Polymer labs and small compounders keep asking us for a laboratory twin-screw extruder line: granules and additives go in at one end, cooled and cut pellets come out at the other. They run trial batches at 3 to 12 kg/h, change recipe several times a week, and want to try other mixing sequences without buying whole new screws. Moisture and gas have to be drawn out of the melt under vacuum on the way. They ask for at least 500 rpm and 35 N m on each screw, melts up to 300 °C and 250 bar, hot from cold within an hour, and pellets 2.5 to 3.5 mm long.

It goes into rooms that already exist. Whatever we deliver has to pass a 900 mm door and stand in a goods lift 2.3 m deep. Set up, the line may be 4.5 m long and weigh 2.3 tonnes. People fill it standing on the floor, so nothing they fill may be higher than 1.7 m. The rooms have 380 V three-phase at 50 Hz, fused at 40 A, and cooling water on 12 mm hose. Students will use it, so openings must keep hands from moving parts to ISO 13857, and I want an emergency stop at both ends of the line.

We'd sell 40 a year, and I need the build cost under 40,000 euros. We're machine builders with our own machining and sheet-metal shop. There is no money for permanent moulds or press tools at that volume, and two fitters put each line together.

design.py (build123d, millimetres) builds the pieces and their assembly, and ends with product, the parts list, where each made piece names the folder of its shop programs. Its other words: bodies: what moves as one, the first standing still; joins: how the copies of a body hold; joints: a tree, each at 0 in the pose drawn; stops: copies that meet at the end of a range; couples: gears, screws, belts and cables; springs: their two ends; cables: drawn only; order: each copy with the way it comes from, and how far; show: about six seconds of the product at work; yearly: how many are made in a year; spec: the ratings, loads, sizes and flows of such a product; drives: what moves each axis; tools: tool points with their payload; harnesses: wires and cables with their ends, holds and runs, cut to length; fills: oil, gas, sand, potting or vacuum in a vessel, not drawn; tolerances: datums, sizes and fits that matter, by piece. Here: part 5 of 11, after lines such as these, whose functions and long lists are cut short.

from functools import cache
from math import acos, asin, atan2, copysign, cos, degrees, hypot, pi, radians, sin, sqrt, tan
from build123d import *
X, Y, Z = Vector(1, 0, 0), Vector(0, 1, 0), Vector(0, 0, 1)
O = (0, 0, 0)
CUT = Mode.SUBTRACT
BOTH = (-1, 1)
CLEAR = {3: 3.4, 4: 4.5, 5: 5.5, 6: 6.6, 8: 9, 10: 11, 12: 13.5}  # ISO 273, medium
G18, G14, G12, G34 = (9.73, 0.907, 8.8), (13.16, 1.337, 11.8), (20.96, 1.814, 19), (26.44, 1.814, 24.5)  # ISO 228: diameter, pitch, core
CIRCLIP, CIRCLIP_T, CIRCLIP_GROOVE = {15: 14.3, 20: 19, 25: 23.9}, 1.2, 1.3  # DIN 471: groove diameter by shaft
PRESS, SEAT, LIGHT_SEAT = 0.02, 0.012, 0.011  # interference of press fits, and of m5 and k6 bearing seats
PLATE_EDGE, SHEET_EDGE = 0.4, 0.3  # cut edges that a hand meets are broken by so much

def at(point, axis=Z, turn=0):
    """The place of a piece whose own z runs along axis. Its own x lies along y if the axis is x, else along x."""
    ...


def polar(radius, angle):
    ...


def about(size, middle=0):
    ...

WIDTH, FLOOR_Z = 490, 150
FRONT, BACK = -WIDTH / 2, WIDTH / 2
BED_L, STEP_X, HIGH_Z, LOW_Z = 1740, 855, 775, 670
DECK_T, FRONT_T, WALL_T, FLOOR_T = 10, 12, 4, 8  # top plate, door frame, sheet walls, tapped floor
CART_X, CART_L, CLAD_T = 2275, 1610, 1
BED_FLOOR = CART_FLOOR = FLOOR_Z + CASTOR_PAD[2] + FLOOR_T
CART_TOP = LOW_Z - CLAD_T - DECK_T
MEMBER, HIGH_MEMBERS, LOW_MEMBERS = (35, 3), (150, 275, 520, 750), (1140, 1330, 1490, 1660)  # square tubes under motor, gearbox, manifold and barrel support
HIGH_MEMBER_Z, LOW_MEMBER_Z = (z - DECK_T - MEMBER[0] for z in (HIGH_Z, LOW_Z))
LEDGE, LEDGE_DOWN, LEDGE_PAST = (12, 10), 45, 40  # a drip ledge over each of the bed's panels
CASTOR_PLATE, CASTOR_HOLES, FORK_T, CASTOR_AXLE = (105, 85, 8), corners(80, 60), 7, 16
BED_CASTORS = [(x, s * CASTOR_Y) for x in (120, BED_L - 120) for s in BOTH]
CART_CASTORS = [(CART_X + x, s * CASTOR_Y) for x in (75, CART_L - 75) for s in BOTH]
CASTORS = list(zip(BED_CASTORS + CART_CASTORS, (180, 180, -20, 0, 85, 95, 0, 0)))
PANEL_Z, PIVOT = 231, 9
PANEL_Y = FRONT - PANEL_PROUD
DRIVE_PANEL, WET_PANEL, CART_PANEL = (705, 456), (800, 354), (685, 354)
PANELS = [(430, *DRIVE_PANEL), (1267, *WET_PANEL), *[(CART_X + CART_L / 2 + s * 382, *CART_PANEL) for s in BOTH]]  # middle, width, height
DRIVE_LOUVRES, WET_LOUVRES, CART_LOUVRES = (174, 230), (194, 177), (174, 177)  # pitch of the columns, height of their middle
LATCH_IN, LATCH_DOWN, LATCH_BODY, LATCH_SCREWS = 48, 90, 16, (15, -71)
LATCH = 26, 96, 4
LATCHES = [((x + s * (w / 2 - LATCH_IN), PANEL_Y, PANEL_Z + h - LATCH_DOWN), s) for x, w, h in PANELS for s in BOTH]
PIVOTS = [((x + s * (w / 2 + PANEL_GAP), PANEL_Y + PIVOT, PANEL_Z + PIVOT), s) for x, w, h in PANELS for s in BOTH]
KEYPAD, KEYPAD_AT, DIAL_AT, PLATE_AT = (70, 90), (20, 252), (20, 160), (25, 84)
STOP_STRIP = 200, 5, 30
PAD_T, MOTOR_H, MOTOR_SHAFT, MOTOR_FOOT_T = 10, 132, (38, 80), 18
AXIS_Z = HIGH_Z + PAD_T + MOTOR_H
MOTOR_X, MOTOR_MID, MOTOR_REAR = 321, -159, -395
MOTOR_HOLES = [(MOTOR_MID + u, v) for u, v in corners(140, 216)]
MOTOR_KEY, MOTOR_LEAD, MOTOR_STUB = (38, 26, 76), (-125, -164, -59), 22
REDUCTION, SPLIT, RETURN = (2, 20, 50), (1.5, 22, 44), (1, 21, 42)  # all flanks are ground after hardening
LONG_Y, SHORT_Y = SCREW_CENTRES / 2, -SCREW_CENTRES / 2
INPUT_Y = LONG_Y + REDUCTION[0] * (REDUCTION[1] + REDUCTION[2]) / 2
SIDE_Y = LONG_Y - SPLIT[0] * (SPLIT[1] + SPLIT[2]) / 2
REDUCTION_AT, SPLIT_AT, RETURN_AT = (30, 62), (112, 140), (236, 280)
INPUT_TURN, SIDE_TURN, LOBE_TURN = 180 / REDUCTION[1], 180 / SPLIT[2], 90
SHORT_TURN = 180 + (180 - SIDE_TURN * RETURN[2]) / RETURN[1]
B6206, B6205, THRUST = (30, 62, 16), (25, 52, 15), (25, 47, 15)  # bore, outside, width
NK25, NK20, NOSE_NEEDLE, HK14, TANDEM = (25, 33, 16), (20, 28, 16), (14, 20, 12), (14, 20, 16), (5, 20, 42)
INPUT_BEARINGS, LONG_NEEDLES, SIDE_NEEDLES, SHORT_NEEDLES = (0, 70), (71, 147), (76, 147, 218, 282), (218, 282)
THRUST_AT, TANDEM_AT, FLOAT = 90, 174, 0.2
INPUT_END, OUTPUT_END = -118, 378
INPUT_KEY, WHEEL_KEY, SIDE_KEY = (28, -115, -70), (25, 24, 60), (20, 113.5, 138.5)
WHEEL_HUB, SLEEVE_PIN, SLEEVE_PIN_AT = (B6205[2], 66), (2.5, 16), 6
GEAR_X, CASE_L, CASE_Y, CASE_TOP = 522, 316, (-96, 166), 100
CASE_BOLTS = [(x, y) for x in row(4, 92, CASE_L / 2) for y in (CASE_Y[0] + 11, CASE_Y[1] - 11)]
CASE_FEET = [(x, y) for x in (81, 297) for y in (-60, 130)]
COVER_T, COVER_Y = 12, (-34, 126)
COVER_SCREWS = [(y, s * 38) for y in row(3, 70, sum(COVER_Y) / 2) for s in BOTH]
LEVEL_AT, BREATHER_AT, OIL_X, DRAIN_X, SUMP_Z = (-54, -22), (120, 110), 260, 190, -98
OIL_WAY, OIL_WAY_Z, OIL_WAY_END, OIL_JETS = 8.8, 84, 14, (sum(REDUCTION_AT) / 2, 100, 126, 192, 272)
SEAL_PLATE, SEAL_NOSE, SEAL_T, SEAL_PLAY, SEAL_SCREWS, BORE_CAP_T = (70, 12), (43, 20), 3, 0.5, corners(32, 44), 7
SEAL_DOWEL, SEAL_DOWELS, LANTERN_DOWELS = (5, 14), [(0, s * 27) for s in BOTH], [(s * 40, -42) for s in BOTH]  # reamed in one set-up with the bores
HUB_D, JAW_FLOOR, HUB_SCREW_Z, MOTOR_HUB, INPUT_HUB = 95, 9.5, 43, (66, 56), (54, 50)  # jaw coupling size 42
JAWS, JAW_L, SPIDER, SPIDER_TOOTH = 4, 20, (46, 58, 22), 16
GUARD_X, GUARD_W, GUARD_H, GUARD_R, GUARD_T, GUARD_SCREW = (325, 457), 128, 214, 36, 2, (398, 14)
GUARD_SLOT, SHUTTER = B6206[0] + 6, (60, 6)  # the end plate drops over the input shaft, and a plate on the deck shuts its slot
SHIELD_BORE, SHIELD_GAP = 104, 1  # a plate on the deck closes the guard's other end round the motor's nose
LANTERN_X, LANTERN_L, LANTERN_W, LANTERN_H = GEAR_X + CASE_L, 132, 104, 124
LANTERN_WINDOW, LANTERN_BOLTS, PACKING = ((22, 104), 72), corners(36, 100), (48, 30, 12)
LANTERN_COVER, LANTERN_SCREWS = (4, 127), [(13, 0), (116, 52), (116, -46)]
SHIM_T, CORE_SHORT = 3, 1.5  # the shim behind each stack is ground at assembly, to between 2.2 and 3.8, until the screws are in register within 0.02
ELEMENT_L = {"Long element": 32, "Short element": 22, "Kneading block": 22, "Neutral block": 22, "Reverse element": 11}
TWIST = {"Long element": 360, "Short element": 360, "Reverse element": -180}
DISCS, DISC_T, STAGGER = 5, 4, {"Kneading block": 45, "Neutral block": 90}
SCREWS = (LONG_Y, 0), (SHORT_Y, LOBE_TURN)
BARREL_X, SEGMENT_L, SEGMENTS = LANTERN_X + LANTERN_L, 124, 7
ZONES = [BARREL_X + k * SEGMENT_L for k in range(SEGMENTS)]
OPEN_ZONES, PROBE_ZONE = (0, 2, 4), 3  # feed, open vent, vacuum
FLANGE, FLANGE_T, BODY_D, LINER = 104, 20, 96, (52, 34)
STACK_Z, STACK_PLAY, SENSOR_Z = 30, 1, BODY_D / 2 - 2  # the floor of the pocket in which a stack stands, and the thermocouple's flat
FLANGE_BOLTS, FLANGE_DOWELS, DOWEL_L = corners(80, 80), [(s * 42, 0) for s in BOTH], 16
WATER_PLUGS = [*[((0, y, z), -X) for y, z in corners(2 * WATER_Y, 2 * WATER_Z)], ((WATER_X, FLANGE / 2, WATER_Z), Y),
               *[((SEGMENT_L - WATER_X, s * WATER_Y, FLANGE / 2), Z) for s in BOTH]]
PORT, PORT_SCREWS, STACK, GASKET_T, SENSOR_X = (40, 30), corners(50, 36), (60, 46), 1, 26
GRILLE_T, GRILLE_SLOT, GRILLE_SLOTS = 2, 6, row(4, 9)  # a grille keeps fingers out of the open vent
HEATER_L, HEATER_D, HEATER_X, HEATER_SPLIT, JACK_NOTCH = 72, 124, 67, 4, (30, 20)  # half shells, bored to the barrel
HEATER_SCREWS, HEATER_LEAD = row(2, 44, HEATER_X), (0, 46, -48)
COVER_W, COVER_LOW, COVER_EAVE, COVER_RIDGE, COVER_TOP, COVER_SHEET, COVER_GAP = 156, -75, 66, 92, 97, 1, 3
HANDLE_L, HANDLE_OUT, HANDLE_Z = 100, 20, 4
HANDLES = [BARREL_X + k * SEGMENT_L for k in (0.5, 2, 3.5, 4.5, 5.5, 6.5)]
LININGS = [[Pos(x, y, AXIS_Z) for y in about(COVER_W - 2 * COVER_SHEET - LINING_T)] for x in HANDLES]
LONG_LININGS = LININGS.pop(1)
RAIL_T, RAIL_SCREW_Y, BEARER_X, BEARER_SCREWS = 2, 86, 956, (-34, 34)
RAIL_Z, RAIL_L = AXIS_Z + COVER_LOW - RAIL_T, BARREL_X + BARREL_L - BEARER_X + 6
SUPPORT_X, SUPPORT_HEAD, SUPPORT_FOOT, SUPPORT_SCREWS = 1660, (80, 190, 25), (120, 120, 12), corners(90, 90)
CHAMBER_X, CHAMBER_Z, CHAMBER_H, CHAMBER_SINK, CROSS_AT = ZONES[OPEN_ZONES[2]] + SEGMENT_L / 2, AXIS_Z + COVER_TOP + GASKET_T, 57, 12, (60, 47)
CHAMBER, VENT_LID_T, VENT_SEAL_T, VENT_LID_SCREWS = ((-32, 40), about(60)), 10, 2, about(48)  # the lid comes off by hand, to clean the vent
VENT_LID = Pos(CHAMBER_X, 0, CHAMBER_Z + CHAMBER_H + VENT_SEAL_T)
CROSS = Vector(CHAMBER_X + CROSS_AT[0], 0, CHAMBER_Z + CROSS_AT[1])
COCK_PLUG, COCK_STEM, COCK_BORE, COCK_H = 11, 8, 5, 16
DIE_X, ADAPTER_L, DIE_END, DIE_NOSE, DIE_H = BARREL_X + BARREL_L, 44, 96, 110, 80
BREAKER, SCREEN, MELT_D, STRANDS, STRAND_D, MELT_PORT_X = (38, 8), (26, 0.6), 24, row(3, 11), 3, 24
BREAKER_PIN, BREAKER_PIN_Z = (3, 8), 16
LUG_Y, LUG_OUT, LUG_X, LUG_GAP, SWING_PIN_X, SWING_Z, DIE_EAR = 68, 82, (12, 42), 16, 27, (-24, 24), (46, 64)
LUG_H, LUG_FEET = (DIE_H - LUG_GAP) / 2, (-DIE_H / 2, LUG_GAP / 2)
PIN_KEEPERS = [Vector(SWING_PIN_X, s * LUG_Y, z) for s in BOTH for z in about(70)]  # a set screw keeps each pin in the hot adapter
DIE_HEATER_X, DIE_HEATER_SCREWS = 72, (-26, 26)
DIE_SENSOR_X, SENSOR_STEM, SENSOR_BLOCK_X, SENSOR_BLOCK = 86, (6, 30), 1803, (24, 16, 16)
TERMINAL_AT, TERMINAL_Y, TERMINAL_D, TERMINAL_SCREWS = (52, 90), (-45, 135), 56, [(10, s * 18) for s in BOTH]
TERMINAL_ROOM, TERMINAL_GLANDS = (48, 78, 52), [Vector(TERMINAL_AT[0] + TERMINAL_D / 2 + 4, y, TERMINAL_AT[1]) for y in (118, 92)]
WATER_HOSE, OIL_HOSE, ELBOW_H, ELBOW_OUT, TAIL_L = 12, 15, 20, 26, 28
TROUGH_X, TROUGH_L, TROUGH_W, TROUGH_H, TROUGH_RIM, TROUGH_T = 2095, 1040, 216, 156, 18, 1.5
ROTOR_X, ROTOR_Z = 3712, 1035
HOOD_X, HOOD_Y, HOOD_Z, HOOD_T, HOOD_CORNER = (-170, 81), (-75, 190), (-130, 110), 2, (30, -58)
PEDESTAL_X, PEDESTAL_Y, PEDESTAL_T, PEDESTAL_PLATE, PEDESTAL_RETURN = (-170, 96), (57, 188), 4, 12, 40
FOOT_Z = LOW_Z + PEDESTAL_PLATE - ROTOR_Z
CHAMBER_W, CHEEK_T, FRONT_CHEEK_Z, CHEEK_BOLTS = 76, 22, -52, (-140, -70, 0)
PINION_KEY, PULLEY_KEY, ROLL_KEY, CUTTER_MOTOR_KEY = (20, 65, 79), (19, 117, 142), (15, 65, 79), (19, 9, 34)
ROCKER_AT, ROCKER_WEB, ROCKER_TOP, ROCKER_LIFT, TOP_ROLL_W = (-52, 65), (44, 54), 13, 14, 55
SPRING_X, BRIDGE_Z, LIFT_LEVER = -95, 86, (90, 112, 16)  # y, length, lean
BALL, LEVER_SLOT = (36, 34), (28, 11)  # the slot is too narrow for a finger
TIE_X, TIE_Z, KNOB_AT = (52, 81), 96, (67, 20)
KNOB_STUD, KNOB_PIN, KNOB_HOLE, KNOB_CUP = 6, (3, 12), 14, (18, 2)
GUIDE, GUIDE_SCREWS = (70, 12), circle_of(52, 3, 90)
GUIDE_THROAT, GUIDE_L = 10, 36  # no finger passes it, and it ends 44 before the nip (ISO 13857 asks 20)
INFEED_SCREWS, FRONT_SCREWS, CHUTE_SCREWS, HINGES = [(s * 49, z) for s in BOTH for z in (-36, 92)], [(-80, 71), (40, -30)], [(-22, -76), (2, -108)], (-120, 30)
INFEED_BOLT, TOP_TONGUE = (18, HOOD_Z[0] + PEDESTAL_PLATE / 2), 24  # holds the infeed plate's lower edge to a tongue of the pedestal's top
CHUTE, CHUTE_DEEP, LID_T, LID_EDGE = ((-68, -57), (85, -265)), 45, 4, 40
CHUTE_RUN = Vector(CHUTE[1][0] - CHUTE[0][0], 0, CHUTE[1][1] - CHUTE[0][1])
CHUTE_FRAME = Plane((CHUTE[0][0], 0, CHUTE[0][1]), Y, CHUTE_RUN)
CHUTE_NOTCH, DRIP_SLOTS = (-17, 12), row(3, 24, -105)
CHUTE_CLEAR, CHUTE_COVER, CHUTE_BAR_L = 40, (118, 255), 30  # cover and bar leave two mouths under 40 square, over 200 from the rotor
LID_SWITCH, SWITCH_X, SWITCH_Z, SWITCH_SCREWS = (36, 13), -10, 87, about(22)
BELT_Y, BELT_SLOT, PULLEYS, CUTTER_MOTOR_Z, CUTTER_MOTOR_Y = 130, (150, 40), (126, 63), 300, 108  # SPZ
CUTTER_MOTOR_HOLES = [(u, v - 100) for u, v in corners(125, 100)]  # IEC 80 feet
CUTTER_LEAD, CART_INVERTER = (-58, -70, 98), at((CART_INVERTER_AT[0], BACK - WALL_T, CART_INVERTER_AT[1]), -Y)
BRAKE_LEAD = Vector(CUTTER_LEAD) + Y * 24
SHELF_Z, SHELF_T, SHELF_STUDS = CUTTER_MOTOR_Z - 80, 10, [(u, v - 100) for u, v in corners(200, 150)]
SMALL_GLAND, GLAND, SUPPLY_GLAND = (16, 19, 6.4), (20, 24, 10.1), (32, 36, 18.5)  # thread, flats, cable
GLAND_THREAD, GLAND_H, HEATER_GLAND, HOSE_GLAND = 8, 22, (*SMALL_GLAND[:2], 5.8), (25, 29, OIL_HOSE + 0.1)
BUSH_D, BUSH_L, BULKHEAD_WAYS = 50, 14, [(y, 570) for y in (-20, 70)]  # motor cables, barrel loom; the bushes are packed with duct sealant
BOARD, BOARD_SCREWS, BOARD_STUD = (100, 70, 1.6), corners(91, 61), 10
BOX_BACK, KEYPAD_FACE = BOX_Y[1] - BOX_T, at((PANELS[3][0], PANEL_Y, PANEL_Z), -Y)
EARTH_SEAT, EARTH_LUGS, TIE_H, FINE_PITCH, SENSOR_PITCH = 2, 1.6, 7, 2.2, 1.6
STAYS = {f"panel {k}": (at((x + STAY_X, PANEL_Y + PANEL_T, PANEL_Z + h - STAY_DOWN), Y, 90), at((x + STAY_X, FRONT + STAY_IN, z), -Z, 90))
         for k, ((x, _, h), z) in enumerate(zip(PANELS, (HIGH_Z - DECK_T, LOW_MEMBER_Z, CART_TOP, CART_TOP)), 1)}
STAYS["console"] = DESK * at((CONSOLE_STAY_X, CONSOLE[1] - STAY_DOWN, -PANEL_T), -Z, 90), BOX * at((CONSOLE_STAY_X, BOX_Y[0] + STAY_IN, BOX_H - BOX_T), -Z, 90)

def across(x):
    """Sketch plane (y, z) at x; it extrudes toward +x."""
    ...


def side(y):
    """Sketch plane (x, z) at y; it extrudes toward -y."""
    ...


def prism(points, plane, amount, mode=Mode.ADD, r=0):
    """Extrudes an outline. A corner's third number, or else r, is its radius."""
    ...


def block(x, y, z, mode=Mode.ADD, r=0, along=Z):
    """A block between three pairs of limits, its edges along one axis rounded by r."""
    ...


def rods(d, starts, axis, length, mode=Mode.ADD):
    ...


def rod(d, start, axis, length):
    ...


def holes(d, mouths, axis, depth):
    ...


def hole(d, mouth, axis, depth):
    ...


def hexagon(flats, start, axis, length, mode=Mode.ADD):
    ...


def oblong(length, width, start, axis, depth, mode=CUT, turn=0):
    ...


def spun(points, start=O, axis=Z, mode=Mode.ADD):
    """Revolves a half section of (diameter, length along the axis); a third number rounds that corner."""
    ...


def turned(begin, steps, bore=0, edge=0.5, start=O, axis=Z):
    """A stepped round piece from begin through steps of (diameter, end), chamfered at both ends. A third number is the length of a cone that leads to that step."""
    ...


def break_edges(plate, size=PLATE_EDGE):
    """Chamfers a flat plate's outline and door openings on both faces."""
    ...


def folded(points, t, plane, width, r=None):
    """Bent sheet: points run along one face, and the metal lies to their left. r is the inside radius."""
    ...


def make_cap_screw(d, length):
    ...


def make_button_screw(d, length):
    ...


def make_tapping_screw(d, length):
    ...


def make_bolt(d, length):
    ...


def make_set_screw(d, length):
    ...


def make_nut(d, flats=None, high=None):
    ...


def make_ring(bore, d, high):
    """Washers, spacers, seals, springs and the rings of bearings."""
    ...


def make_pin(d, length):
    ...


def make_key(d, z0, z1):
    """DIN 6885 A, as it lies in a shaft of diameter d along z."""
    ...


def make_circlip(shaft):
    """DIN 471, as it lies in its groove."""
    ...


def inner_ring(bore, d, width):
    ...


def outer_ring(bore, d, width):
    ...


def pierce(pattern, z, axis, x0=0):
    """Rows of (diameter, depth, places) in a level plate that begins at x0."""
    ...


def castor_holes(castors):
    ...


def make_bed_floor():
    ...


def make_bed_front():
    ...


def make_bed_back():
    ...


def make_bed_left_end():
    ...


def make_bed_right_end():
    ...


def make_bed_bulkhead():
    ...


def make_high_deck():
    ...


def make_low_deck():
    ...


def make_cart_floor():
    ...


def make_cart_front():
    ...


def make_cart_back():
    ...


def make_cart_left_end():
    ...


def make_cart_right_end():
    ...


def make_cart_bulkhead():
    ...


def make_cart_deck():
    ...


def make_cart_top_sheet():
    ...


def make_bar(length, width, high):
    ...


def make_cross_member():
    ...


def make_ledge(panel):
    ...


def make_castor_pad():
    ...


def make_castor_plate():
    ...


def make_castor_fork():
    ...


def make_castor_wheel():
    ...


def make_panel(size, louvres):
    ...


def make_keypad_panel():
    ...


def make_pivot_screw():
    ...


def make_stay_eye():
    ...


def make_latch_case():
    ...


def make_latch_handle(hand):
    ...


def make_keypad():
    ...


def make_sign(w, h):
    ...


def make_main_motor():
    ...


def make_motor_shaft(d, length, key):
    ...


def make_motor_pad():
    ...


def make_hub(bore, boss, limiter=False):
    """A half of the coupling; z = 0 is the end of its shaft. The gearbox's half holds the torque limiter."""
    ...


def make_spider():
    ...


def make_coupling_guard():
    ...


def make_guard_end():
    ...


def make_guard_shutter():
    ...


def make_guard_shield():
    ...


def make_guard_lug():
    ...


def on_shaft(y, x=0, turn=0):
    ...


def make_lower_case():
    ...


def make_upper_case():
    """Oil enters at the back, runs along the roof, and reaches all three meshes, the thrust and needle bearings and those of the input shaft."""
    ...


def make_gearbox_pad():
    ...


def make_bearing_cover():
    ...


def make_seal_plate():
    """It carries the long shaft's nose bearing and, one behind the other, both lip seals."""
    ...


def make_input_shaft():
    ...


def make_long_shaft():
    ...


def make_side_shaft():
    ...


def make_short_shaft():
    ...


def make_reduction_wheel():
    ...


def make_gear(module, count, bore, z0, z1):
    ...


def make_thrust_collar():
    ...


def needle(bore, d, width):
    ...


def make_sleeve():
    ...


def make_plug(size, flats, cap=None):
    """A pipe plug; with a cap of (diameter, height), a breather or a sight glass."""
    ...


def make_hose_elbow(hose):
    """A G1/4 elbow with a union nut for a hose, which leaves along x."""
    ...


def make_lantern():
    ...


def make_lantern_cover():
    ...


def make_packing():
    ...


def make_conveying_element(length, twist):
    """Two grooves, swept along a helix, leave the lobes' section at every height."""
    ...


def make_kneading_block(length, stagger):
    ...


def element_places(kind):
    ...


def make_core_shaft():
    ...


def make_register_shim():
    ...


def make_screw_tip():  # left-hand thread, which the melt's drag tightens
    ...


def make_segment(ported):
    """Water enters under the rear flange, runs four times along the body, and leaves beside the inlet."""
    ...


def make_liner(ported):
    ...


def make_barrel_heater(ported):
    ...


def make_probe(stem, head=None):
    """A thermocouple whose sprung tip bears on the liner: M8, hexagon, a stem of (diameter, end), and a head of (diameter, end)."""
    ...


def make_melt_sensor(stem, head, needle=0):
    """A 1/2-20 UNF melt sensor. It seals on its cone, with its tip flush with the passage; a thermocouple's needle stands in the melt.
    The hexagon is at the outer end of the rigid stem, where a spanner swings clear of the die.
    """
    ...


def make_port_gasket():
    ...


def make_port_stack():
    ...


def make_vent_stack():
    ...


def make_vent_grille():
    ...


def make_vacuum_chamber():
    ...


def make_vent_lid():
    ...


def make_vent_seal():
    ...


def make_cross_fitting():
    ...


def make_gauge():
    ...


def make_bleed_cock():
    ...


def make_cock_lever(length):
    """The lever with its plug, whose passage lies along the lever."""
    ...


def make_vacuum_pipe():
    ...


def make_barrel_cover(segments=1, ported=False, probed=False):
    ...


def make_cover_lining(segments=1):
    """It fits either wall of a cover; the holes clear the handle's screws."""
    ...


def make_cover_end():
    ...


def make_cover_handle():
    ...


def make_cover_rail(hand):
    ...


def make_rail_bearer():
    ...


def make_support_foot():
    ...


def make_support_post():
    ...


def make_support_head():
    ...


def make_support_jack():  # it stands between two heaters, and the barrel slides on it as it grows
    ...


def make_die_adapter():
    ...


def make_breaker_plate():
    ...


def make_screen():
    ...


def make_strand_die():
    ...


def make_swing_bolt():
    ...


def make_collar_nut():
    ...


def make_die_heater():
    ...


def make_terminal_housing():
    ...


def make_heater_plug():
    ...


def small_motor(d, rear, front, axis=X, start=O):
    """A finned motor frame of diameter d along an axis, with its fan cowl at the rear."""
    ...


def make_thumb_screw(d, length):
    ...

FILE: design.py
@cache
def make_belt():
    span = ROTOR_Z - CUTTER_MOTOR_Z
    lean = degrees(asin((PULLEYS[0] - PULLEYS[1]) / 2 / span))
    big, small = [[Vector(*polar(d / 2, angle)) + Vector(0, z) for angle in angles] for d, z, angles in ((PULLEYS[0], 0, (-lean, 90, 180 + lean)), (PULLEYS[1], -span, (180 + lean, 270, -lean)))]
    with BuildPart() as part:
        with BuildLine() as path:
            ThreePointArc(*big)
            Line(big[2], small[0])
            ThreePointArc(*small)
            Line(small[2], big[0])
        with BuildSketch(Plane(big[0], big[0].normalized(), big[0].normalized().cross(Z))):
            Polygon((2, -4.85), (2, 4.85), (-6, 2.41), (-6, -2.41), align=None)
        sweep(path=path.wire())
    return part.part


@cache
def make_cutter_motor():
    with BuildPart() as part:
        small_motor(156, -285, 0, Y)
        block(about(156), about(130, -100), (-80, -70), r=6)
        block(about(80), about(100, -100), (-80, -50))
        block(about(84), about(84, -70), (60, 122), r=8)
        for lead in (CUTTER_LEAD, BRAKE_LEAD):
            turned(0, [(20, 18)], edge=2, start=lead, axis=X)
        holes(10, [(x, y, -80) for x, y in CUTTER_MOTOR_HOLES], Z, 10)
        holes(20, [(x, y, -70) for x, y in CUTTER_MOTOR_HOLES], Z, 27)
        for x, y in CUTTER_MOTOR_HOLES:
            block((x, 1.5 * x), about(20, y), (-70, -43), CUT)
        hole(CUTTER_MOTOR_KEY[0] + 0.2, O, -Y, MOTOR_STUB)
    return part.part


@cache
def make_motor_shelf():
    with BuildPart() as part:
        block(about(230), about(180, -100), (-SHELF_T, 0), r=6)
        pierce([(8, SHELF_T, CUTTER_MOTOR_HOLES), (CLEAR[10], SHELF_T, SHELF_STUDS)], 0, -Z)
    return part.part

@cache
def make_infeed_plate():
    (front, back), (low, top) = HOOD_Y, HOOD_Z
    with BuildPart() as part:
        prism([(front, low), (PEDESTAL_Y[0], low), (PEDESTAL_Y[0], FOOT_Z), (back, FOOT_Z), (back, top + HOOD_T), (front, top + HOOD_T)], across(-HOOD_T), HOOD_T, r=2)
        hole(40, O, -X, HOOD_T)
        holes(CLEAR[5], [(0, y, z) for y, z in INFEED_SCREWS + GUIDE_SCREWS], -X, HOOD_T)
        hole(CLEAR[6], (0, *INFEED_BOLT), -X, HOOD_T)
        break_edges(part, SHEET_EDGE)
    return part.part


@cache
def make_strand_guide():
    d, t = GUIDE
    with BuildPart() as part:
        spun([(42, -t), (d, -t, 2), (d, 0), (39.5, 0), (39.5, GUIDE_L), (GUIDE_THROAT, GUIDE_L), (GUIDE_THROAT, 11, 30)])
        holes(5, [(u, v, 0) for u, v in GUIDE_SCREWS], -Z, t)
    return part.part


@cache
def make_hood_front():
    (left, right), (low, top) = HOOD_X, HOOD_Z
    with BuildPart() as part:
        prism([(left, low), (HOOD_CORNER[0], low), (right + HOOD_T, HOOD_CORNER[1], 2 * HOOD_T), (right + HOOD_T, top), (left, top)], side(HOOD_T), HOOD_T)
        holes(CLEAR[5], [(x, 0, z) for x, z in FRONT_SCREWS], Y, HOOD_T)
    return part.part


@cache
def make_hood_end():
    """Closes the head at its right and from below; it is notched round the chute, and slotted for drip water."""
    right, low, wall = HOOD_X[1] + HOOD_T, HOOD_Z[0], CHAMBER_W / 2
    knee, corner = Vector(HOOD_CORNER[0], low), Vector(right, HOOD_CORNER[1])
    slope = (corner - knee).normalized()
    lip = [tuple(knee + slope * CHUTE_NOTCH[1] + Z.cross(slope) * 4 * s)[:2] for s in BOTH]
    with BuildPart() as part:
        folded([(HOOD_X[0] + 0.5, low), (knee.X, knee.Y), (corner.X, corner.Y), (right, HOOD_Z[1])], HOOD_T, side(wall - 0.5), wall - 0.5 - HOOD_Y[0] - HOOD_T)
        prism([(CHUTE_NOTCH[0], low + 4), (CHUTE_NOTCH[0], low - 4), (lip[0][0], low - 4), *lip], side(wall), CHAMBER_W + 1, CUT)
        for x in DRIP_SLOTS:
            oblong(50, 4, (x, 0, low), Z, HOOD_T, turn=90)
        block((HOOD_X[0], HOOD_X[0] + TOP_TONGUE + 1), (INFEED_BOLT[0] - TOP_TONGUE / 2 - 1, wall), about(4 * HOOD_T, low), CUT)
    return part.part


def make_hood_spacer():
    return make_ring(CLEAR[5], 14, -HOOD_Y[0] - HOOD_T - CHAMBER_W / 2 - CHEEK_T)


@cache
def make_gear_hood():
    top = HOOD_Z[1] + HOOD_T
    with BuildPart() as part:
        folded([(HOOD_Y[1], HOOD_Z[0]), (HOOD_Y[1], top), (LID_EDGE + 1, top)], HOOD_T, across(HOOD_X[0]), HOOD_X[1] - HOOD_X[0])
        oblong(*LEVER_SLOT, (ROCKER_AT[0] - 8, LIFT_LEVER[0], top), -Z, HOOD_T)
        holes(CLEAR[4], [(x + u, LID_EDGE + 13, top) for x in HINGES for u in about(24)], -Z, HOOD_T)
        holes(CLEAR[5], [(x, HOOD_Y[1], HOOD_Z[0] + PEDESTAL_PLATE / 2) for x in HINGES], -Y, HOOD_T)
    return part.part


@cache
def make_gear_hood_end():
    with BuildPart() as part:
        block((0, HOOD_T), (CHAMBER_W / 2, HOOD_Y[1]), (HOOD_Z[0] + PEDESTAL_PLATE + 0.5, HOOD_Z[1] + HOOD_T), r=2 * HOOD_T, along=X)
    return part.part


@cache
def make_cutter_lid():
    with BuildPart() as part:
        block((HOOD_X[0] + 0.5, HOOD_X[1] - 0.5), (HOOD_Y[0], LID_EDGE - 1), (0, LID_T), r=2)
        hole(KNOB_HOLE, (*KNOB_AT, 0), Z, LID_T)
        holes(4, [(x + u, LID_EDGE - 13, 0) for x in HINGES for u in about(24)], Z, LID_T)
        holes(4, [(SWITCH_X + x, LID_EDGE - 11, 0) for x in SWITCH_SCREWS], Z, LID_T)
    return part.part


@cache
def make_quarter_turn(grip, knob):
    """A stud with a knob, whose cross pin bears behind a slot."""
    pin, length = KNOB_PIN
    with BuildPart() as part:
        turned(-grip - 2 * pin, [(KNOB_STUD, 0), (15, 3)])
        rod(pin, (-length / 2, 0, -grip - pin / 2 - 0.05), X, length)
        spun([(0, 3), (12, 3), (12, knob - 34), (24, knob - 22, 6), (24, knob, 8), (0, knob)])
    return part.part


@cache
def make_knob_cup():
    """The stud's spring housing, whose shank is pressed into the lid."""
    with BuildPart() as part:
        turned(-LID_T + 0.2, [(KNOB_HOLE + 2 * PRESS, 0), KNOB_CUP], KNOB_STUD + 0.1)
    return part.part


@cache
def make_switch_block():
    length, side_length = LID_SWITCH
    with BuildPart() as part:
        block(about(length), about(side_length), (0, side_length), r=2)
        holes(CLEAR[4], [(x, 0, 0) for x in SWITCH_SCREWS], Z, side_length)
    return part.part


@cache
def make_hinge_leaf(hand):
    """z = 0 is the pin's axis; the fixed leaf (hand = 1) is cranked down to the hood."""
    seat = -4 - (LID_T - HOOD_T) * (hand > 0)
    with BuildPart() as part:
        block(about(40), (hand * 4.5, hand * 20), (seat, seat + 2))
        for x in ([(-20, -8.1), (8.1, 20)] if hand > 0 else [(-8, 8)]):
            rod(7, (x[0], 0, 0), X, x[1] - x[0])
            block(x, (0, hand * 5), (seat, -2))
        rods(3 if hand > 0 else 3.1, [(-20, 0, 0)], X, 40, Mode.ADD if hand > 0 else CUT)
        holes(CLEAR[4], [(u, hand * 13, seat) for u in about(24)], Z, 2)
    return part.part


@cache
def make_chute():
    w = CHAMBER_W / 2
    with BuildPart() as part:
        folded([(-w, CHUTE_DEEP), (-w, 0), (w, 0), (w, CHUTE_DEEP)], TROUGH_T, CHUTE_FRAME, CHUTE_RUN.length)
        block(HOOD_X, (-w, w), (CHUTE[0][1] + 2 * TROUGH_T, 0), CUT)
        holes(CLEAR[5], [(x, w, z) for x, z in CHUTE_SCREWS], -Y, TROUGH_T)
    return part.part


def make_chute_cover():
    return make_bar(CHAMBER_W - 2 * TROUGH_T, CHUTE_COVER[1] - CHUTE_COVER[0], TROUGH_T)


def make_chute_bar():
    return make_bar(CHUTE_CLEAR, CHUTE_BAR_L, TROUGH_T)


# Cable entries

@cache
def make_gland(d, flats, cable):
    with BuildPart() as part:
        spun([(cable + 2, -GLAND_THREAD), (d, -GLAND_THREAD), (d, 6), (flats - 1, 6), (flats - 1, GLAND_H, 5), (cable, GLAND_H), (cable, GLAND_H - 8), (cable + 2, GLAND_H - 8)])
        for z, high in ((0, 4), (7, 7)):
            hexagon(flats, (0, 0, z), Z, high)
        hole(cable + 2, O, Z, GLAND_H - 8)
    return part.part


@cache
def make_blanking_plug():
    d, flats, _ = GLAND
    with BuildPart() as part:
        turned(-GLAND_THREAD, [(d, 0), (flats + 4, 2)])
        hexagon(flats, (0, 0, 2), Z, 5)
    return part.part


@cache
def make_cable_bush():
    bore = BUSH_D - 5
    with BuildPart() as part:
        spun([(bore, -BUSH_L), (BUSH_D - 2, -BUSH_L), (BUSH_D + 0.4, 3 - BUSH_L), (BUSH_D + 0.4, 0), (BUSH_D + 8, 0), (BUSH_D + 8, 3), (bore, 3, 3)])
    return part.part


@cache
def make_sensor_block():
    length, width, high = SENSOR_BLOCK
    with BuildPart() as part:
        block(about(length), about(width), (-high, 0), r=2)
        hole(4, O, -Z, 8)
    return part.part


@cache
def make_tie_mount():
    with BuildPart() as part:
        block(about(20), about(20), (0, 2), r=2)
        block(about(12), about(8), (2, TIE_H))
        block(about(6), about(8), (2, TIE_H - 2), CUT)
    return part.part


@cache
def make_earth_stud():
    with BuildPart() as part:
        turned(0, [(13, EARTH_SEAT), (5, 12)], edge=0.3)
    return part.part


@cache
def make_board_stud():
    with BuildPart() as part:
        turned(-BOARD_STUD, [(7.5, 1 - BOARD_STUD), (6, 0)], edge=0)
        hole(3, O, -Z, 7)
    return part.part


@cache
def make_interlock_board():
    length, width, t = BOARD
    with BuildPart() as part:
        block(about(length), about(width), (0, t))
        holes(3.2, [(u, v, 0) for u, v in BOARD_SCREWS], Z, t)
    return part.part


if __name__ == "__main__":
    assembly = Compound(children=[
        Pos(Z=BED_FLOOR - FLOOR_T) * make_bed_floor(),  # Bed floor-1
        Pos(0, FRONT, FLOOR_Z) * make_bed_front(),  # Bed front-1
        Pos(0, BACK - WALL_T, FLOOR_Z) * make_bed_back(),  # Bed back-1
        Pos(Z=FLOOR_Z) * make_bed_left_end(),  # Bed left end-1
        Pos(BED_L - WALL_T, 0, FLOOR_Z) * make_bed_right_end(),  # Bed right end-1
        Pos(STEP_X - WALL_T, 0, BED_FLOOR) * make_bed_bulkhead(),  # Bed bulkhead-1
        Pos(Z=HIGH_Z) * make_high_deck(),  # High deck-1
        Pos(STEP_X, 0, LOW_Z) * make_low_deck(),  # Low deck-1
        *[Pos(x, 0, z) * make_cross_member() for places, z in ((HIGH_MEMBERS, HIGH_MEMBER_Z), (LOW_MEMBERS, LOW_MEMBER_Z)) for x in places],  # Cross member
        Pos(PANELS[0][0], FRONT - LEDGE[0] / 2, HIGH_Z - LEDGE_DOWN - LEDGE[1]) * make_ledge(DRIVE_PANEL),  # Drive ledge-1
        Pos(PANELS[1][0], FRONT - LEDGE[0] / 2, LOW_Z - LEDGE_DOWN - LEDGE[1]) * make_ledge(WET_PANEL),  # Pump ledge-1
        Pos(CART_X, 0, CART_FLOOR - FLOOR_T) * make_cart_floor(),  # Cart floor-1
        Pos(CART_X, FRONT, FLOOR_Z) * make_cart_front(),  # Cart front-1
        Pos(CART_X, BACK - WALL_T, FLOOR_Z) * make_cart_back(),  # Cart back-1
        Pos(CART_X, 0, FLOOR_Z) * make_cart_left_end(),  # Cart left end-1
        Pos(CART_X + CART_L - WALL_T, 0, FLOOR_Z) * make_cart_right_end(),  # Cart right end-1
        Pos(CART_X + (CART_L - WALL_T) / 2, 0, CART_FLOOR) * make_cart_bulkhead(),  # Cart bulkhead-1
        Pos(CART_X, 0, CART_TOP) * make_cart_deck(),  # Cart deck-1
        Pos(CART_X, 0, LOW_Z - CLAD_T) * make_cart_top_sheet(),  # Cart top sheet-1
        *[Pos(x, FRONT + FRONT_T + STOP_STRIP[1] / 2, PANEL_Z + h - 5) * make_bar(*STOP_STRIP) for x, w, h in PANELS],  # Panel stop
        *[Pos(*p, FLOOR_Z) * make_castor_pad() for p, turn in CASTORS],  # Castor pad
        *[Pos(*p, FLOOR_Z) * make_castor_plate() for p, turn in CASTORS],  # Castor plate
        *[at((*p, FLOOR_Z), Z, turn) * make_castor_fork() for p, turn in CASTORS],  # Castor fork
        *[at((*p, FLOOR_Z), Z, turn) * make_castor_wheel() for p, turn in CASTORS],  # Castor wheel
        *[at((*p, FLOOR_Z - CASTOR_PLATE[2]), -Z) * make_bolt(10, 20) for p in castor_holes(BED_CASTORS + CART_CASTORS)],  # Castor bolt
        at((PANELS[0][0], PANEL_Y, PANEL_Z), -Y) * make_panel(DRIVE_PANEL, DRIVE_LOUVRES),  # Drive panel-1
        at((PANELS[1][0], PANEL_Y, PANEL_Z), -Y) * make_panel(WET_PANEL, WET_LOUVRES),  # Pump panel-1
        at((PANELS[2][0], PANEL_Y, PANEL_Z), -Y) * make_panel(CART_PANEL, CART_LOUVRES),  # Cart panel-1
        KEYPAD_FACE * make_keypad_panel(),  # Keypad panel-1
        *[at(p, X * -s) * make_pivot_screw() for p, s in PIVOTS],  # Pivot screw
        *[place * make_stay_eye() for pair in STAYS.values() for place in pair],  # Stay eye
        *[at(p, -Y) * make_latch_case() for p, s in LATCHES],  # Latch case
        *[at(p, -Y) * make_latch_handle(s) for p, s in LATCHES[::2]],  # Left latch handle
        *[at(p, -Y) * make_latch_handle(s) for p, s in LATCHES[1::2]],  # Right latch handle
        *[at(p, -Y) * Pos(0, v, LATCH[2]) * make_tapping_screw(2.9, 9.5) for p, s in LATCHES for v in LATCH_SCREWS],  # Tapping screw
        KEYPAD_FACE * Pos(*KEYPAD_AT) * make_keypad(),  # Keypad-1
        KEYPAD_FACE * Pos(*PLATE_AT) * make_sign(150, 55),  # Rating plate-1
        *[Pos(MOTOR_X + MOTOR_MID, INPUT_Y + y, HIGH_Z) * make_motor_pad() for x, y in MOTOR_HOLES[:2]],  # Motor pad
        Pos(MOTOR_X, INPUT_Y, AXIS_Z) * make_main_motor(),  # Main motor-1
        at((MOTOR_X, INPUT_Y, AXIS_Z), X, INPUT_TURN) * make_motor_shaft(*MOTOR_SHAFT, MOTOR_KEY),  # Main motor shaft-1
        at((MOTOR_X, INPUT_Y, AXIS_Z), X, INPUT_TURN) * make_key(*MOTOR_KEY),  # Motor key-1
        *[Pos(MOTOR_X + x, INPUT_Y + y, HIGH_Z + PAD_T + MOTOR_FOOT_T) * make_bolt(10, 40) for x, y in MOTOR_HOLES],  # Motor bolt
        at((MOTOR_X + MOTOR_SHAFT[1], INPUT_Y, AXIS_Z), -X, -INPUT_TURN) * make_hub(MOTOR_SHAFT[0], MOTOR_HUB),  # Motor hub-1
        on_shaft(INPUT_Y, INPUT_END, INPUT_TURN) * make_hub(INPUT_KEY[0], INPUT_HUB, True),  # Input hub-1
        at((MOTOR_X + MOTOR_SHAFT[1], INPUT_Y, AXIS_Z), -X, -INPUT_TURN) * at((MOTOR_SHAFT[0] / 2 + 15, 0, HUB_SCREW_Z), X) * make_set_screw(8, 12),  # Set screw-1
        on_shaft(INPUT_Y, INPUT_END, INPUT_TURN) * at((INPUT_KEY[0] / 2 + 15, 0, HUB_SCREW_Z), X) * make_set_screw(8, 12),  # Set screw-2
        on_shaft(INPUT_Y, INPUT_END + JAW_FLOOR - SPIDER[2], INPUT_TURN) * make_spider(),  # Coupling spider-1
        Pos(GUARD_X[0], INPUT_Y, HIGH_Z) * make_coupling_guard(),  # Coupling guard-1
        Pos(GUARD_X[1], INPUT_Y, HIGH_Z) * make_guard_end(),  # Guard end-1
        Pos(GUARD_X[1] + GUARD_T + 1.5, INPUT_Y, HIGH_Z) * make_guard_shutter(),  # Guard shutter-1
        Pos(GUARD_X[0] - SHIELD_GAP - SHUTTER[1], INPUT_Y, HIGH_Z) * make_guard_shield(),  # Guard shield-1
        *[Pos(GUARD_SCREW[0], INPUT_Y + s * (GUARD_W / 2 - GUARD_T - 5), HIGH_Z) * make_guard_lug() for s in BOTH],  # Guard lug
        *[at((GUARD_SCREW[0], INPUT_Y + s * GUARD_W / 2, HIGH_Z + GUARD_SCREW[1]), Y * s) * make_cap_screw(6, 12) for s in BOTH],  # Guard screw
        Pos(GEAR_X, 0, HIGH_Z) * make_gearbox_pad(),  # Gearbox pad-1
        Pos(GEAR_X, 0, AXIS_Z) * make_lower_case(),  # Lower case-1
        Pos(GEAR_X, 0, AXIS_Z) * make_upper_case(),  # Upper case-1
        *[Pos(GEAR_X + x, y, AXIS_Z + CASE_TOP - 15) * make_cap_screw(8, 100) for x, y in CASE_BOLTS],  # Case bolt
        *[at((GEAR_X + x, y, HIGH_Z - DECK_T), -Z) * make_cap_screw(12, 45) for x, y in CASE_FEET],  # Gearbox bolt
        on_shaft(INPUT_Y, 0, INPUT_TURN) * make_input_shaft(),  # Input shaft-1
        on_shaft(INPUT_Y, 0, INPUT_TURN) * make_key(*INPUT_KEY),  # Input key-1
        *[on_shaft(INPUT_Y, x) * inner_ring(*B6206) for x in INPUT_BEARINGS],  # Input bearing inner
        *[on_shaft(INPUT_Y, x) * outer_ring(*B6206) for x in INPUT_BEARINGS],  # Input bearing outer
        on_shaft(LONG_Y) * make_long_shaft(),  # Long output shaft-1
        on_shaft(LONG_Y) * make_key(*WHEEL_KEY),  # Wheel key-1
        on_shaft(LONG_Y) * make_reduction_wheel(),  # Reduction wheel-1
        on_shaft(LONG_Y, WHEEL_HUB[1]) * make_circlip(NK25[0]),  # Wheel circlip-1
        on_shaft(LONG_Y) * inner_ring(*B6205),  # Tail bearing inner-1
        on_shaft(LONG_Y) * outer_ring(*B6205),  # Tail bearing outer-1
        on_shaft(LONG_Y, THRUST_AT) * make_ring(THRUST[0] + 1, THRUST[1], THRUST[2] - 4),  # Thrust bearing-1
        on_shaft(LONG_Y, THRUST_AT + THRUST[2] - 4) * make_ring(*THRUST[:2], 4),  # Thrust bearing washer-1
        on_shaft(LONG_Y, THRUST_AT + THRUST[2]) * make_thrust_collar(),  # Thrust collar-1
        *[on_shaft(LONG_Y, x) * needle(*NK25) for x in LONG_NEEDLES],  # Long shaft bearing
        on_shaft(LONG_Y, CASE_L) * needle(*NOSE_NEEDLE),  # Nose bearing-1
        on_shaft(SIDE_Y, 0, SIDE_TURN) * make_side_shaft(),  # Side shaft-1
        on_shaft(SIDE_Y, SIDE_KEY[1] - PULLEY_KEY[1], SIDE_TURN) * Pos(X=(SIDE_KEY[0] - PULLEY_KEY[0]) / 2) * make_key(*PULLEY_KEY),  # Shaft key-1
        on_shaft(SIDE_Y, 0, SIDE_TURN) * make_gear(SPLIT[0], SPLIT[2], SIDE_KEY[0], *SPLIT_AT),  # Split gear-1
        *[on_shaft(SIDE_Y, x) * make_circlip(NK20[0]) for x in (SPLIT_AT[0] - CIRCLIP_T, SPLIT_AT[1])],  # Gear circlip
        *[on_shaft(SIDE_Y, x) * needle(*NK20) for x in SIDE_NEEDLES],  # Side shaft bearing
        on_shaft(SHORT_Y, 0, SHORT_TURN) * make_short_shaft(),  # Short output shaft-1
        on_shaft(SHORT_Y, TANDEM_AT + 0.5) * inner_ring(*TANDEM),  # Tandem bearing inner-1
        on_shaft(SHORT_Y, TANDEM_AT) * outer_ring(*TANDEM),  # Tandem bearing outer-1
        *[on_shaft(SHORT_Y, x) * needle(*HK14) for x in SHORT_NEEDLES],  # Short shaft bearing
        on_shaft(0) * make_bearing_cover(),  # Bearing cover-1
        on_shaft(INPUT_Y, -COVER_T) * make_ring(30, 42, 7),  # Input seal-1
        *[at((GEAR_X - COVER_T, y, AXIS_Z + z), -X) * make_cap_screw(6, 25) for y, z in COVER_SCREWS],  # Cap screw
        on_shaft(0, CASE_L) * make_seal_plate(),  # Seal plate-1
        on_shaft(LONG_Y, CASE_L + NOSE_NEEDLE[2]) * make_ring(*HK14[:2], SEAL_T),  # Output seal-1
        on_shaft(SHORT_Y, CASE_L + SEAL_NOSE[1] - SEAL_T) * make_ring(*HK14[:2], SEAL_T),  # Output seal-2
        on_shaft(SIDE_Y, CASE_L - BORE_CAP_T) * make_ring(0, NK20[1], BORE_CAP_T),  # Bore cap-1
        *[on_shaft(0, CASE_L - SEAL_DOWEL[1] / 2) * Pos(u, v) * make_pin(*SEAL_DOWEL) for u, v in SEAL_DOWELS],  # Dowel
        *[on_shaft(0, CASE_L + SEAL_PLATE[1] - 6) * Pos(u, v) * make_cap_screw(5, 16) for u, v in SEAL_SCREWS],  # Flange screw
        at((GEAR_X, LEVEL_AT[0], AXIS_Z + LEVEL_AT[1]), -X) * make_plug(G12, 27, (20, 2)),  # Oil level glass-1
        Pos(GEAR_X + BREATHER_AT[0], BREATHER_AT[1], AXIS_Z + CASE_TOP) * make_plug(G14, 17, (22, 12)),  # Breather-1
        at((GEAR_X + DRAIN_X, CASE_Y[1], AXIS_Z + SUMP_Z), Y) * make_plug(G14, 17),  # Drain plug-1
        *[at((GEAR_X + OIL_X, CASE_Y[1], AXIS_Z + z), Y) * make_hose_elbow(OIL_HOSE) for z in (SUMP_Z, OIL_WAY_Z)],  # Oil nipple
        at((LANTERN_X, SHORT_Y, AXIS_Z + OIL_WAY_Z), X) * make_plug(G14, 17),  # Drain plug-2
        on_shaft(LONG_Y, OUTPUT_END) * make_sleeve(),  # Spline sleeve-1
        on_shaft(SHORT_Y, OUTPUT_END, LOBE_TURN) * make_sleeve(),  # Spline sleeve-2
        *[on_shaft(y, OUTPUT_END + s * SLEEVE_PIN_AT, turn) * at((0, -SLEEVE_PIN[1] / 2, 0), Y) * make_ring(1.5, *SLEEVE_PIN) for s in BOTH for y, turn in SCREWS],  # Sleeve pin
        Pos(LANTERN_X, 0, AXIS_Z) * make_lantern(),  # Lantern-1
        *[at((LANTERN_X + LANTERN_L - 20, y, AXIS_Z + z), X) * make_cap_screw(10, 130) for y, z in LANTERN_BOLTS],  # Lantern bolt
        *[Pos(LANTERN_X, y, AXIS_Z) * make_lantern_cover() for y in (-LANTERN_W / 2 - 2, LANTERN_W / 2)],  # Lantern cover
        *[at((LANTERN_X + x, s * (LANTERN_W / 2 + 2), AXIS_Z + z), Y * s) * make_button_screw(4, 6) for s in BOTH for x, z in LANTERN_SCREWS],  # Short screw
        at((LANTERN_X + LANTERN_L - PACKING[2], 0, AXIS_Z), X) * make_packing(),  # Screw packing-1
        *[at((BARREL_X, y, AXIS_Z), X, turn) * make_core_shaft() for y, turn in SCREWS],  # Core shaft
        *[at((BARREL_X - SHIM_T, y, AXIS_Z), X) * make_register_shim() for y, turn in SCREWS],  # Register shim
        *[place * make_conveying_element(ELEMENT_L["Long element"], TWIST["Long element"]) for place in element_places("Long element")],  # Long element
        *[place * make_conveying_element(ELEMENT_L["Short element"], TWIST["Short element"]) for place in element_places("Short element")],  # Short element
        *[place * make_conveying_element(ELEMENT_L["Reverse element"], TWIST["Reverse element"]) for place in element_places("Reverse element")],  # Reverse element
        *[place * make_kneading_block(ELEMENT_L["Kneading block"], STAGGER["Kneading block"]) for place in element_places("Kneading block")],  # Kneading block
        *[place * make_kneading_block(ELEMENT_L["Neutral block"], STAGGER["Neutral block"]) for place in element_places("Neutral block")],  # Neutral block
        *[at((DIE_X, y, AXIS_Z), X, turn) * make_screw_tip() for y, turn in SCREWS],  # Screw tip
        *[Pos(ZONES[k], 0, AXIS_Z) * make_segment(True) for k in OPEN_ZONES],  # Open segment
        *[Pos(ZONES[k], 0, AXIS_Z) * make_liner(True) for k in OPEN_ZONES],  # Open liner
        *[Pos(x, 0, AXIS_Z) * make_segment(False) for k, x in enumerate(ZONES) if k not in OPEN_ZONES],  # Closed segment
        *[Pos(x, 0, AXIS_Z) * make_liner(False) for k, x in enumerate(ZONES) if k not in OPEN_ZONES],  # Closed liner
        *[Pos(x, 0, AXIS_Z) * at(Vector(mouth) - out * 0.5, out) * make_set_screw(8, 8) for x in ZONES for mouth, out in WATER_PLUGS],  # Water plug
        *[at((x + FLANGE_T, y, AXIS_Z + z), X) * make_cap_screw(10, 35) for x in (*ZONES, DIE_X) for y, z in FLANGE_BOLTS],  # Barrel bolt
        *[at((x - DOWEL_L / 2, y, AXIS_Z + z), X) * make_pin(8, DOWEL_L) for x in (*ZONES, DIE_X) for y, z in FLANGE_DOWELS],  # Barrel dowel
        *[on_shaft(0, CASE_L - DOWEL_L / 2) * Pos(u, v) * make_pin(8, DOWEL_L) for u, v in LANTERN_DOWELS],  # Barrel dowel
        *[at((x + HEATER_X, 0, AXIS_Z), Z, turn) * make_barrel_heater(False) for k, x in enumerate(ZONES) if k not in OPEN_ZONES for turn in (180, 0)],  # Barrel heater
        *[at((ZONES[k] + HEATER_X, 0, AXIS_Z), Z, turn) * make_barrel_heater(True) for k in OPEN_ZONES for turn in (180, 0)],  # Port heater
        *[at((x + u, s * (HEATER_D / 2 - 7), AXIS_Z), Y * s) * make_cap_screw(6, 16) for s in BOTH for x in ZONES for u in HEATER_SCREWS],  # Heater screw
        *[Pos(x + SENSOR_X, 0, AXIS_Z + SENSOR_Z) * make_probe(SENSOR_STEM) for k, x in enumerate(ZONES) if k != PROBE_ZONE],  # Zone thermocouple
        at((DIE_X + DIE_SENSOR_X, -FLANGE / 2, AXIS_Z), -Y) * make_probe(SENSOR_STEM),  # Zone thermocouple-7
        Pos(ZONES[PROBE_ZONE] + SENSOR_X, 0, AXIS_Z + SENSOR_Z) * make_probe((8, 64), (10, 122)),  # Long thermocouple-1
        *[Pos(ZONES[k] + SEGMENT_L / 2, 0, AXIS_Z + STACK_Z) * make_port_gasket() for k in OPEN_ZONES],  # Port gasket
        Pos(CHAMBER_X, 0, AXIS_Z + COVER_TOP) * make_port_gasket(),  # Port gasket-4
        Pos(ZONES[0] + SEGMENT_L / 2, 0, AXIS_Z + STACK_Z + GASKET_T) * make_port_stack(),  # Port stack-1
        *[Pos(ZONES[k] + SEGMENT_L / 2, 0, AXIS_Z + STACK_Z + GASKET_T) * make_vent_stack() for k in OPEN_ZONES[1:]],  # Vent stack
        Pos(ZONES[OPEN_ZONES[1]] + SEGMENT_L / 2, 0, AXIS_Z + COVER_TOP) * make_vent_grille(),  # Vent grille-1
        *[Pos(ZONES[k] + SEGMENT_L / 2 + u, v, AXIS_Z + COVER_TOP + t) * make_cap_screw(5, 75) for k, t in zip(OPEN_ZONES, (0, GRILLE_T)) for u, v in PORT_SCREWS],  # Stack screw
        Pos(CHAMBER_X, 0, CHAMBER_Z) * make_vacuum_chamber(),  # Vacuum chamber-1
        *[Pos(CHAMBER_X + u, v, CHAMBER_Z + CHAMBER_H - CHAMBER_SINK) * make_cap_screw(5, 120) for u, v in PORT_SCREWS],  # Chamber screw

        VENT_LID * Pos(Z=-VENT_SEAL_T) * make_vent_seal(),  # Vent seal-1
        VENT_LID * make_vent_lid(),  # Vent lid-1
        *[VENT_LID * Pos(0, y, VENT_LID_T) * make_thumb_screw(5, 20) for y in VENT_LID_SCREWS],  # Knurled screw
        VENT_LID * Pos(Z=VENT_LID_T) * make_plug(G34, 32, (26, 2)),  # Sight glass-1
        Pos(CROSS) * make_cross_fitting(),  # Vacuum cross-1
        Pos(CROSS + Z * 22) * make_gauge(),  # Vacuum gauge-1
        Pos(CROSS - Y * 18) * make_bleed_cock(),  # Bleed cock-1
        Pos(CROSS + Vector(0, -34, COCK_H)) * make_cock_lever(75),  # Bleed lever-1
        Pos(CROSS) * make_vacuum_pipe(),  # Vacuum pipe-1
        *[Pos(ZONES[k], 0, AXIS_Z) * make_barrel_cover(ported=True) for k in OPEN_ZONES[::2]],  # Port cover
        Pos(ZONES[1], 0, AXIS_Z) * make_barrel_cover(2, ported=True),  # Long cover-1
        Pos(ZONES[PROBE_ZONE], 0, AXIS_Z) * make_barrel_cover(probed=True),  # Probe cover-1
        *[Pos(x, 0, AXIS_Z) * make_barrel_cover() for x in ZONES[5:]],  # Plain cover
        *[Pos(x, 0, AXIS_Z) * make_cover_end() for x in (BARREL_X + COVER_GAP / 2, DIE_X - COVER_GAP / 2 - COVER_SHEET)],  # Cover end
        *[place * make_cover_lining() for pair in LININGS for place in pair],  # Cover lining
        *[place * make_cover_lining(2) for place in LONG_LININGS],  # Long cover lining
        *[at((x, -COVER_W / 2, AXIS_Z + HANDLE_Z), -Y) * make_cover_handle() for x in HANDLES],  # Cover handle
        *[at((u, COVER_SHEET - COVER_W / 2, AXIS_Z + HANDLE_Z), Y) * make_button_screw(4, 8) for x in HANDLES for u in about(HANDLE_L, x)],  # Cover screw
        Pos(BEARER_X, 0, RAIL_Z) * make_cover_rail(-1),  # Front cover rail-1
        Pos(BEARER_X, 0, RAIL_Z) * make_cover_rail(1),  # Rear cover rail-1
        *[Pos(x, s * RAIL_SCREW_Y, RAIL_Z + RAIL_T) * make_button_screw(4, 8) for x in (BEARER_X, SUPPORT_X) for s in BOTH],  # Cover screw
        Pos(BEARER_X, 0, RAIL_Z) * make_rail_bearer(),  # Rail bearer-1
        *[at((BEARER_X, y, RAIL_Z - 8), -Z) * make_bolt(6, 35) for y in BEARER_SCREWS],  # Long cap screw
        Pos(SUPPORT_X, 0, LOW_Z) * make_support_foot(),  # Support foot-1
        Pos(SUPPORT_X, 0, LOW_Z + SUPPORT_FOOT[2]) * make_support_post(),  # Support post-1
        Pos(SUPPORT_X, 0, RAIL_Z) * make_support_head(),  # Support head-1
        Pos(SUPPORT_X, 0, RAIL_Z) * make_support_jack(),  # Support jack-1
        Pos(SUPPORT_X, 0, RAIL_Z) * make_nut(20, 30, 10),  # Jack nut-1
        *[Pos(SUPPORT_X + u, v, LOW_Z + SUPPORT_FOOT[2]) * make_cap_screw(8, 25) for u, v in SUPPORT_SCREWS],  # Foot screw
        Pos(DIE_X, 0, AXIS_Z) * make_die_adapter(),  # Die adapter-1
        at((DIE_X + ADAPTER_L - BREAKER[1], 0, AXIS_Z), X) * make_breaker_plate(),  # Breaker plate-1
        at((DIE_X + ADAPTER_L - BREAKER[1], 0, AXIS_Z), X) * make_screen(),  # Melt screen-1
        at((DIE_X + ADAPTER_L - BREAKER[1] - BREAKER_PIN[1] / 2, 0, AXIS_Z + BREAKER_PIN_Z), X) * make_pin(*BREAKER_PIN),  # Breaker pin-1
        Pos(DIE_X, 0, AXIS_Z) * make_strand_die(),  # Strand die-1
        *[Pos(DIE_X + SWING_PIN_X, s * LUG_Y, AXIS_Z + z) * make_pin(10 + SEAT, LUG_H) for s in BOTH for z in LUG_FEET],  # Swing pin
        *[Pos(DIE_X, 0, AXIS_Z) * at(place - X * 10, -X) * make_set_screw(5, 5) for place in PIN_KEEPERS],  # Pin keeper screw
        *[Pos(DIE_X + SWING_PIN_X, s * LUG_Y, AXIS_Z + z) * make_swing_bolt() for s in BOTH for z in SWING_Z],  # Swing bolt
        *[at((DIE_X + DIE_EAR[1], s * LUG_Y, AXIS_Z + z), X) * make_collar_nut() for s in BOTH for z in SWING_Z],  # Die nut
        *[at((DIE_X + DIE_HEATER_X, 0, AXIS_Z + s * DIE_H / 2), Z * s) * make_die_heater() for s in BOTH],  # Die heater
        *[at((DIE_X + DIE_HEATER_X, y, AXIS_Z + s * (DIE_H / 2 + 12)), Z * s) * make_cap_screw(5, 20) for s in BOTH for y in DIE_HEATER_SCREWS],  # Head screw
        at((DIE_X + MELT_PORT_X, FLANGE / 2, AXIS_Z), Y) * make_melt_sensor((12, 110), (32, 175)),  # Pressure transducer-1
        at((DIE_X + MELT_PORT_X, 0, AXIS_Z - FLANGE / 2), -Z) * make_melt_sensor((10, 40), (26, 80), 16),  # Melt thermocouple-1
        Pos(DIE_X, 0, AXIS_Z) * make_terminal_housing(),  # Heater terminal housing-1
        at((DIE_X + TERMINAL_AT[0], TERMINAL_Y[0], AXIS_Z + TERMINAL_AT[1]), -Y) * make_heater_plug(),  # Heater plug-1
        *[Pos(DIE_X, 0, AXIS_Z) * at(mouth, X) * make_gland(*HEATER_GLAND) for mouth in TERMINAL_GLANDS],  # Heater gland
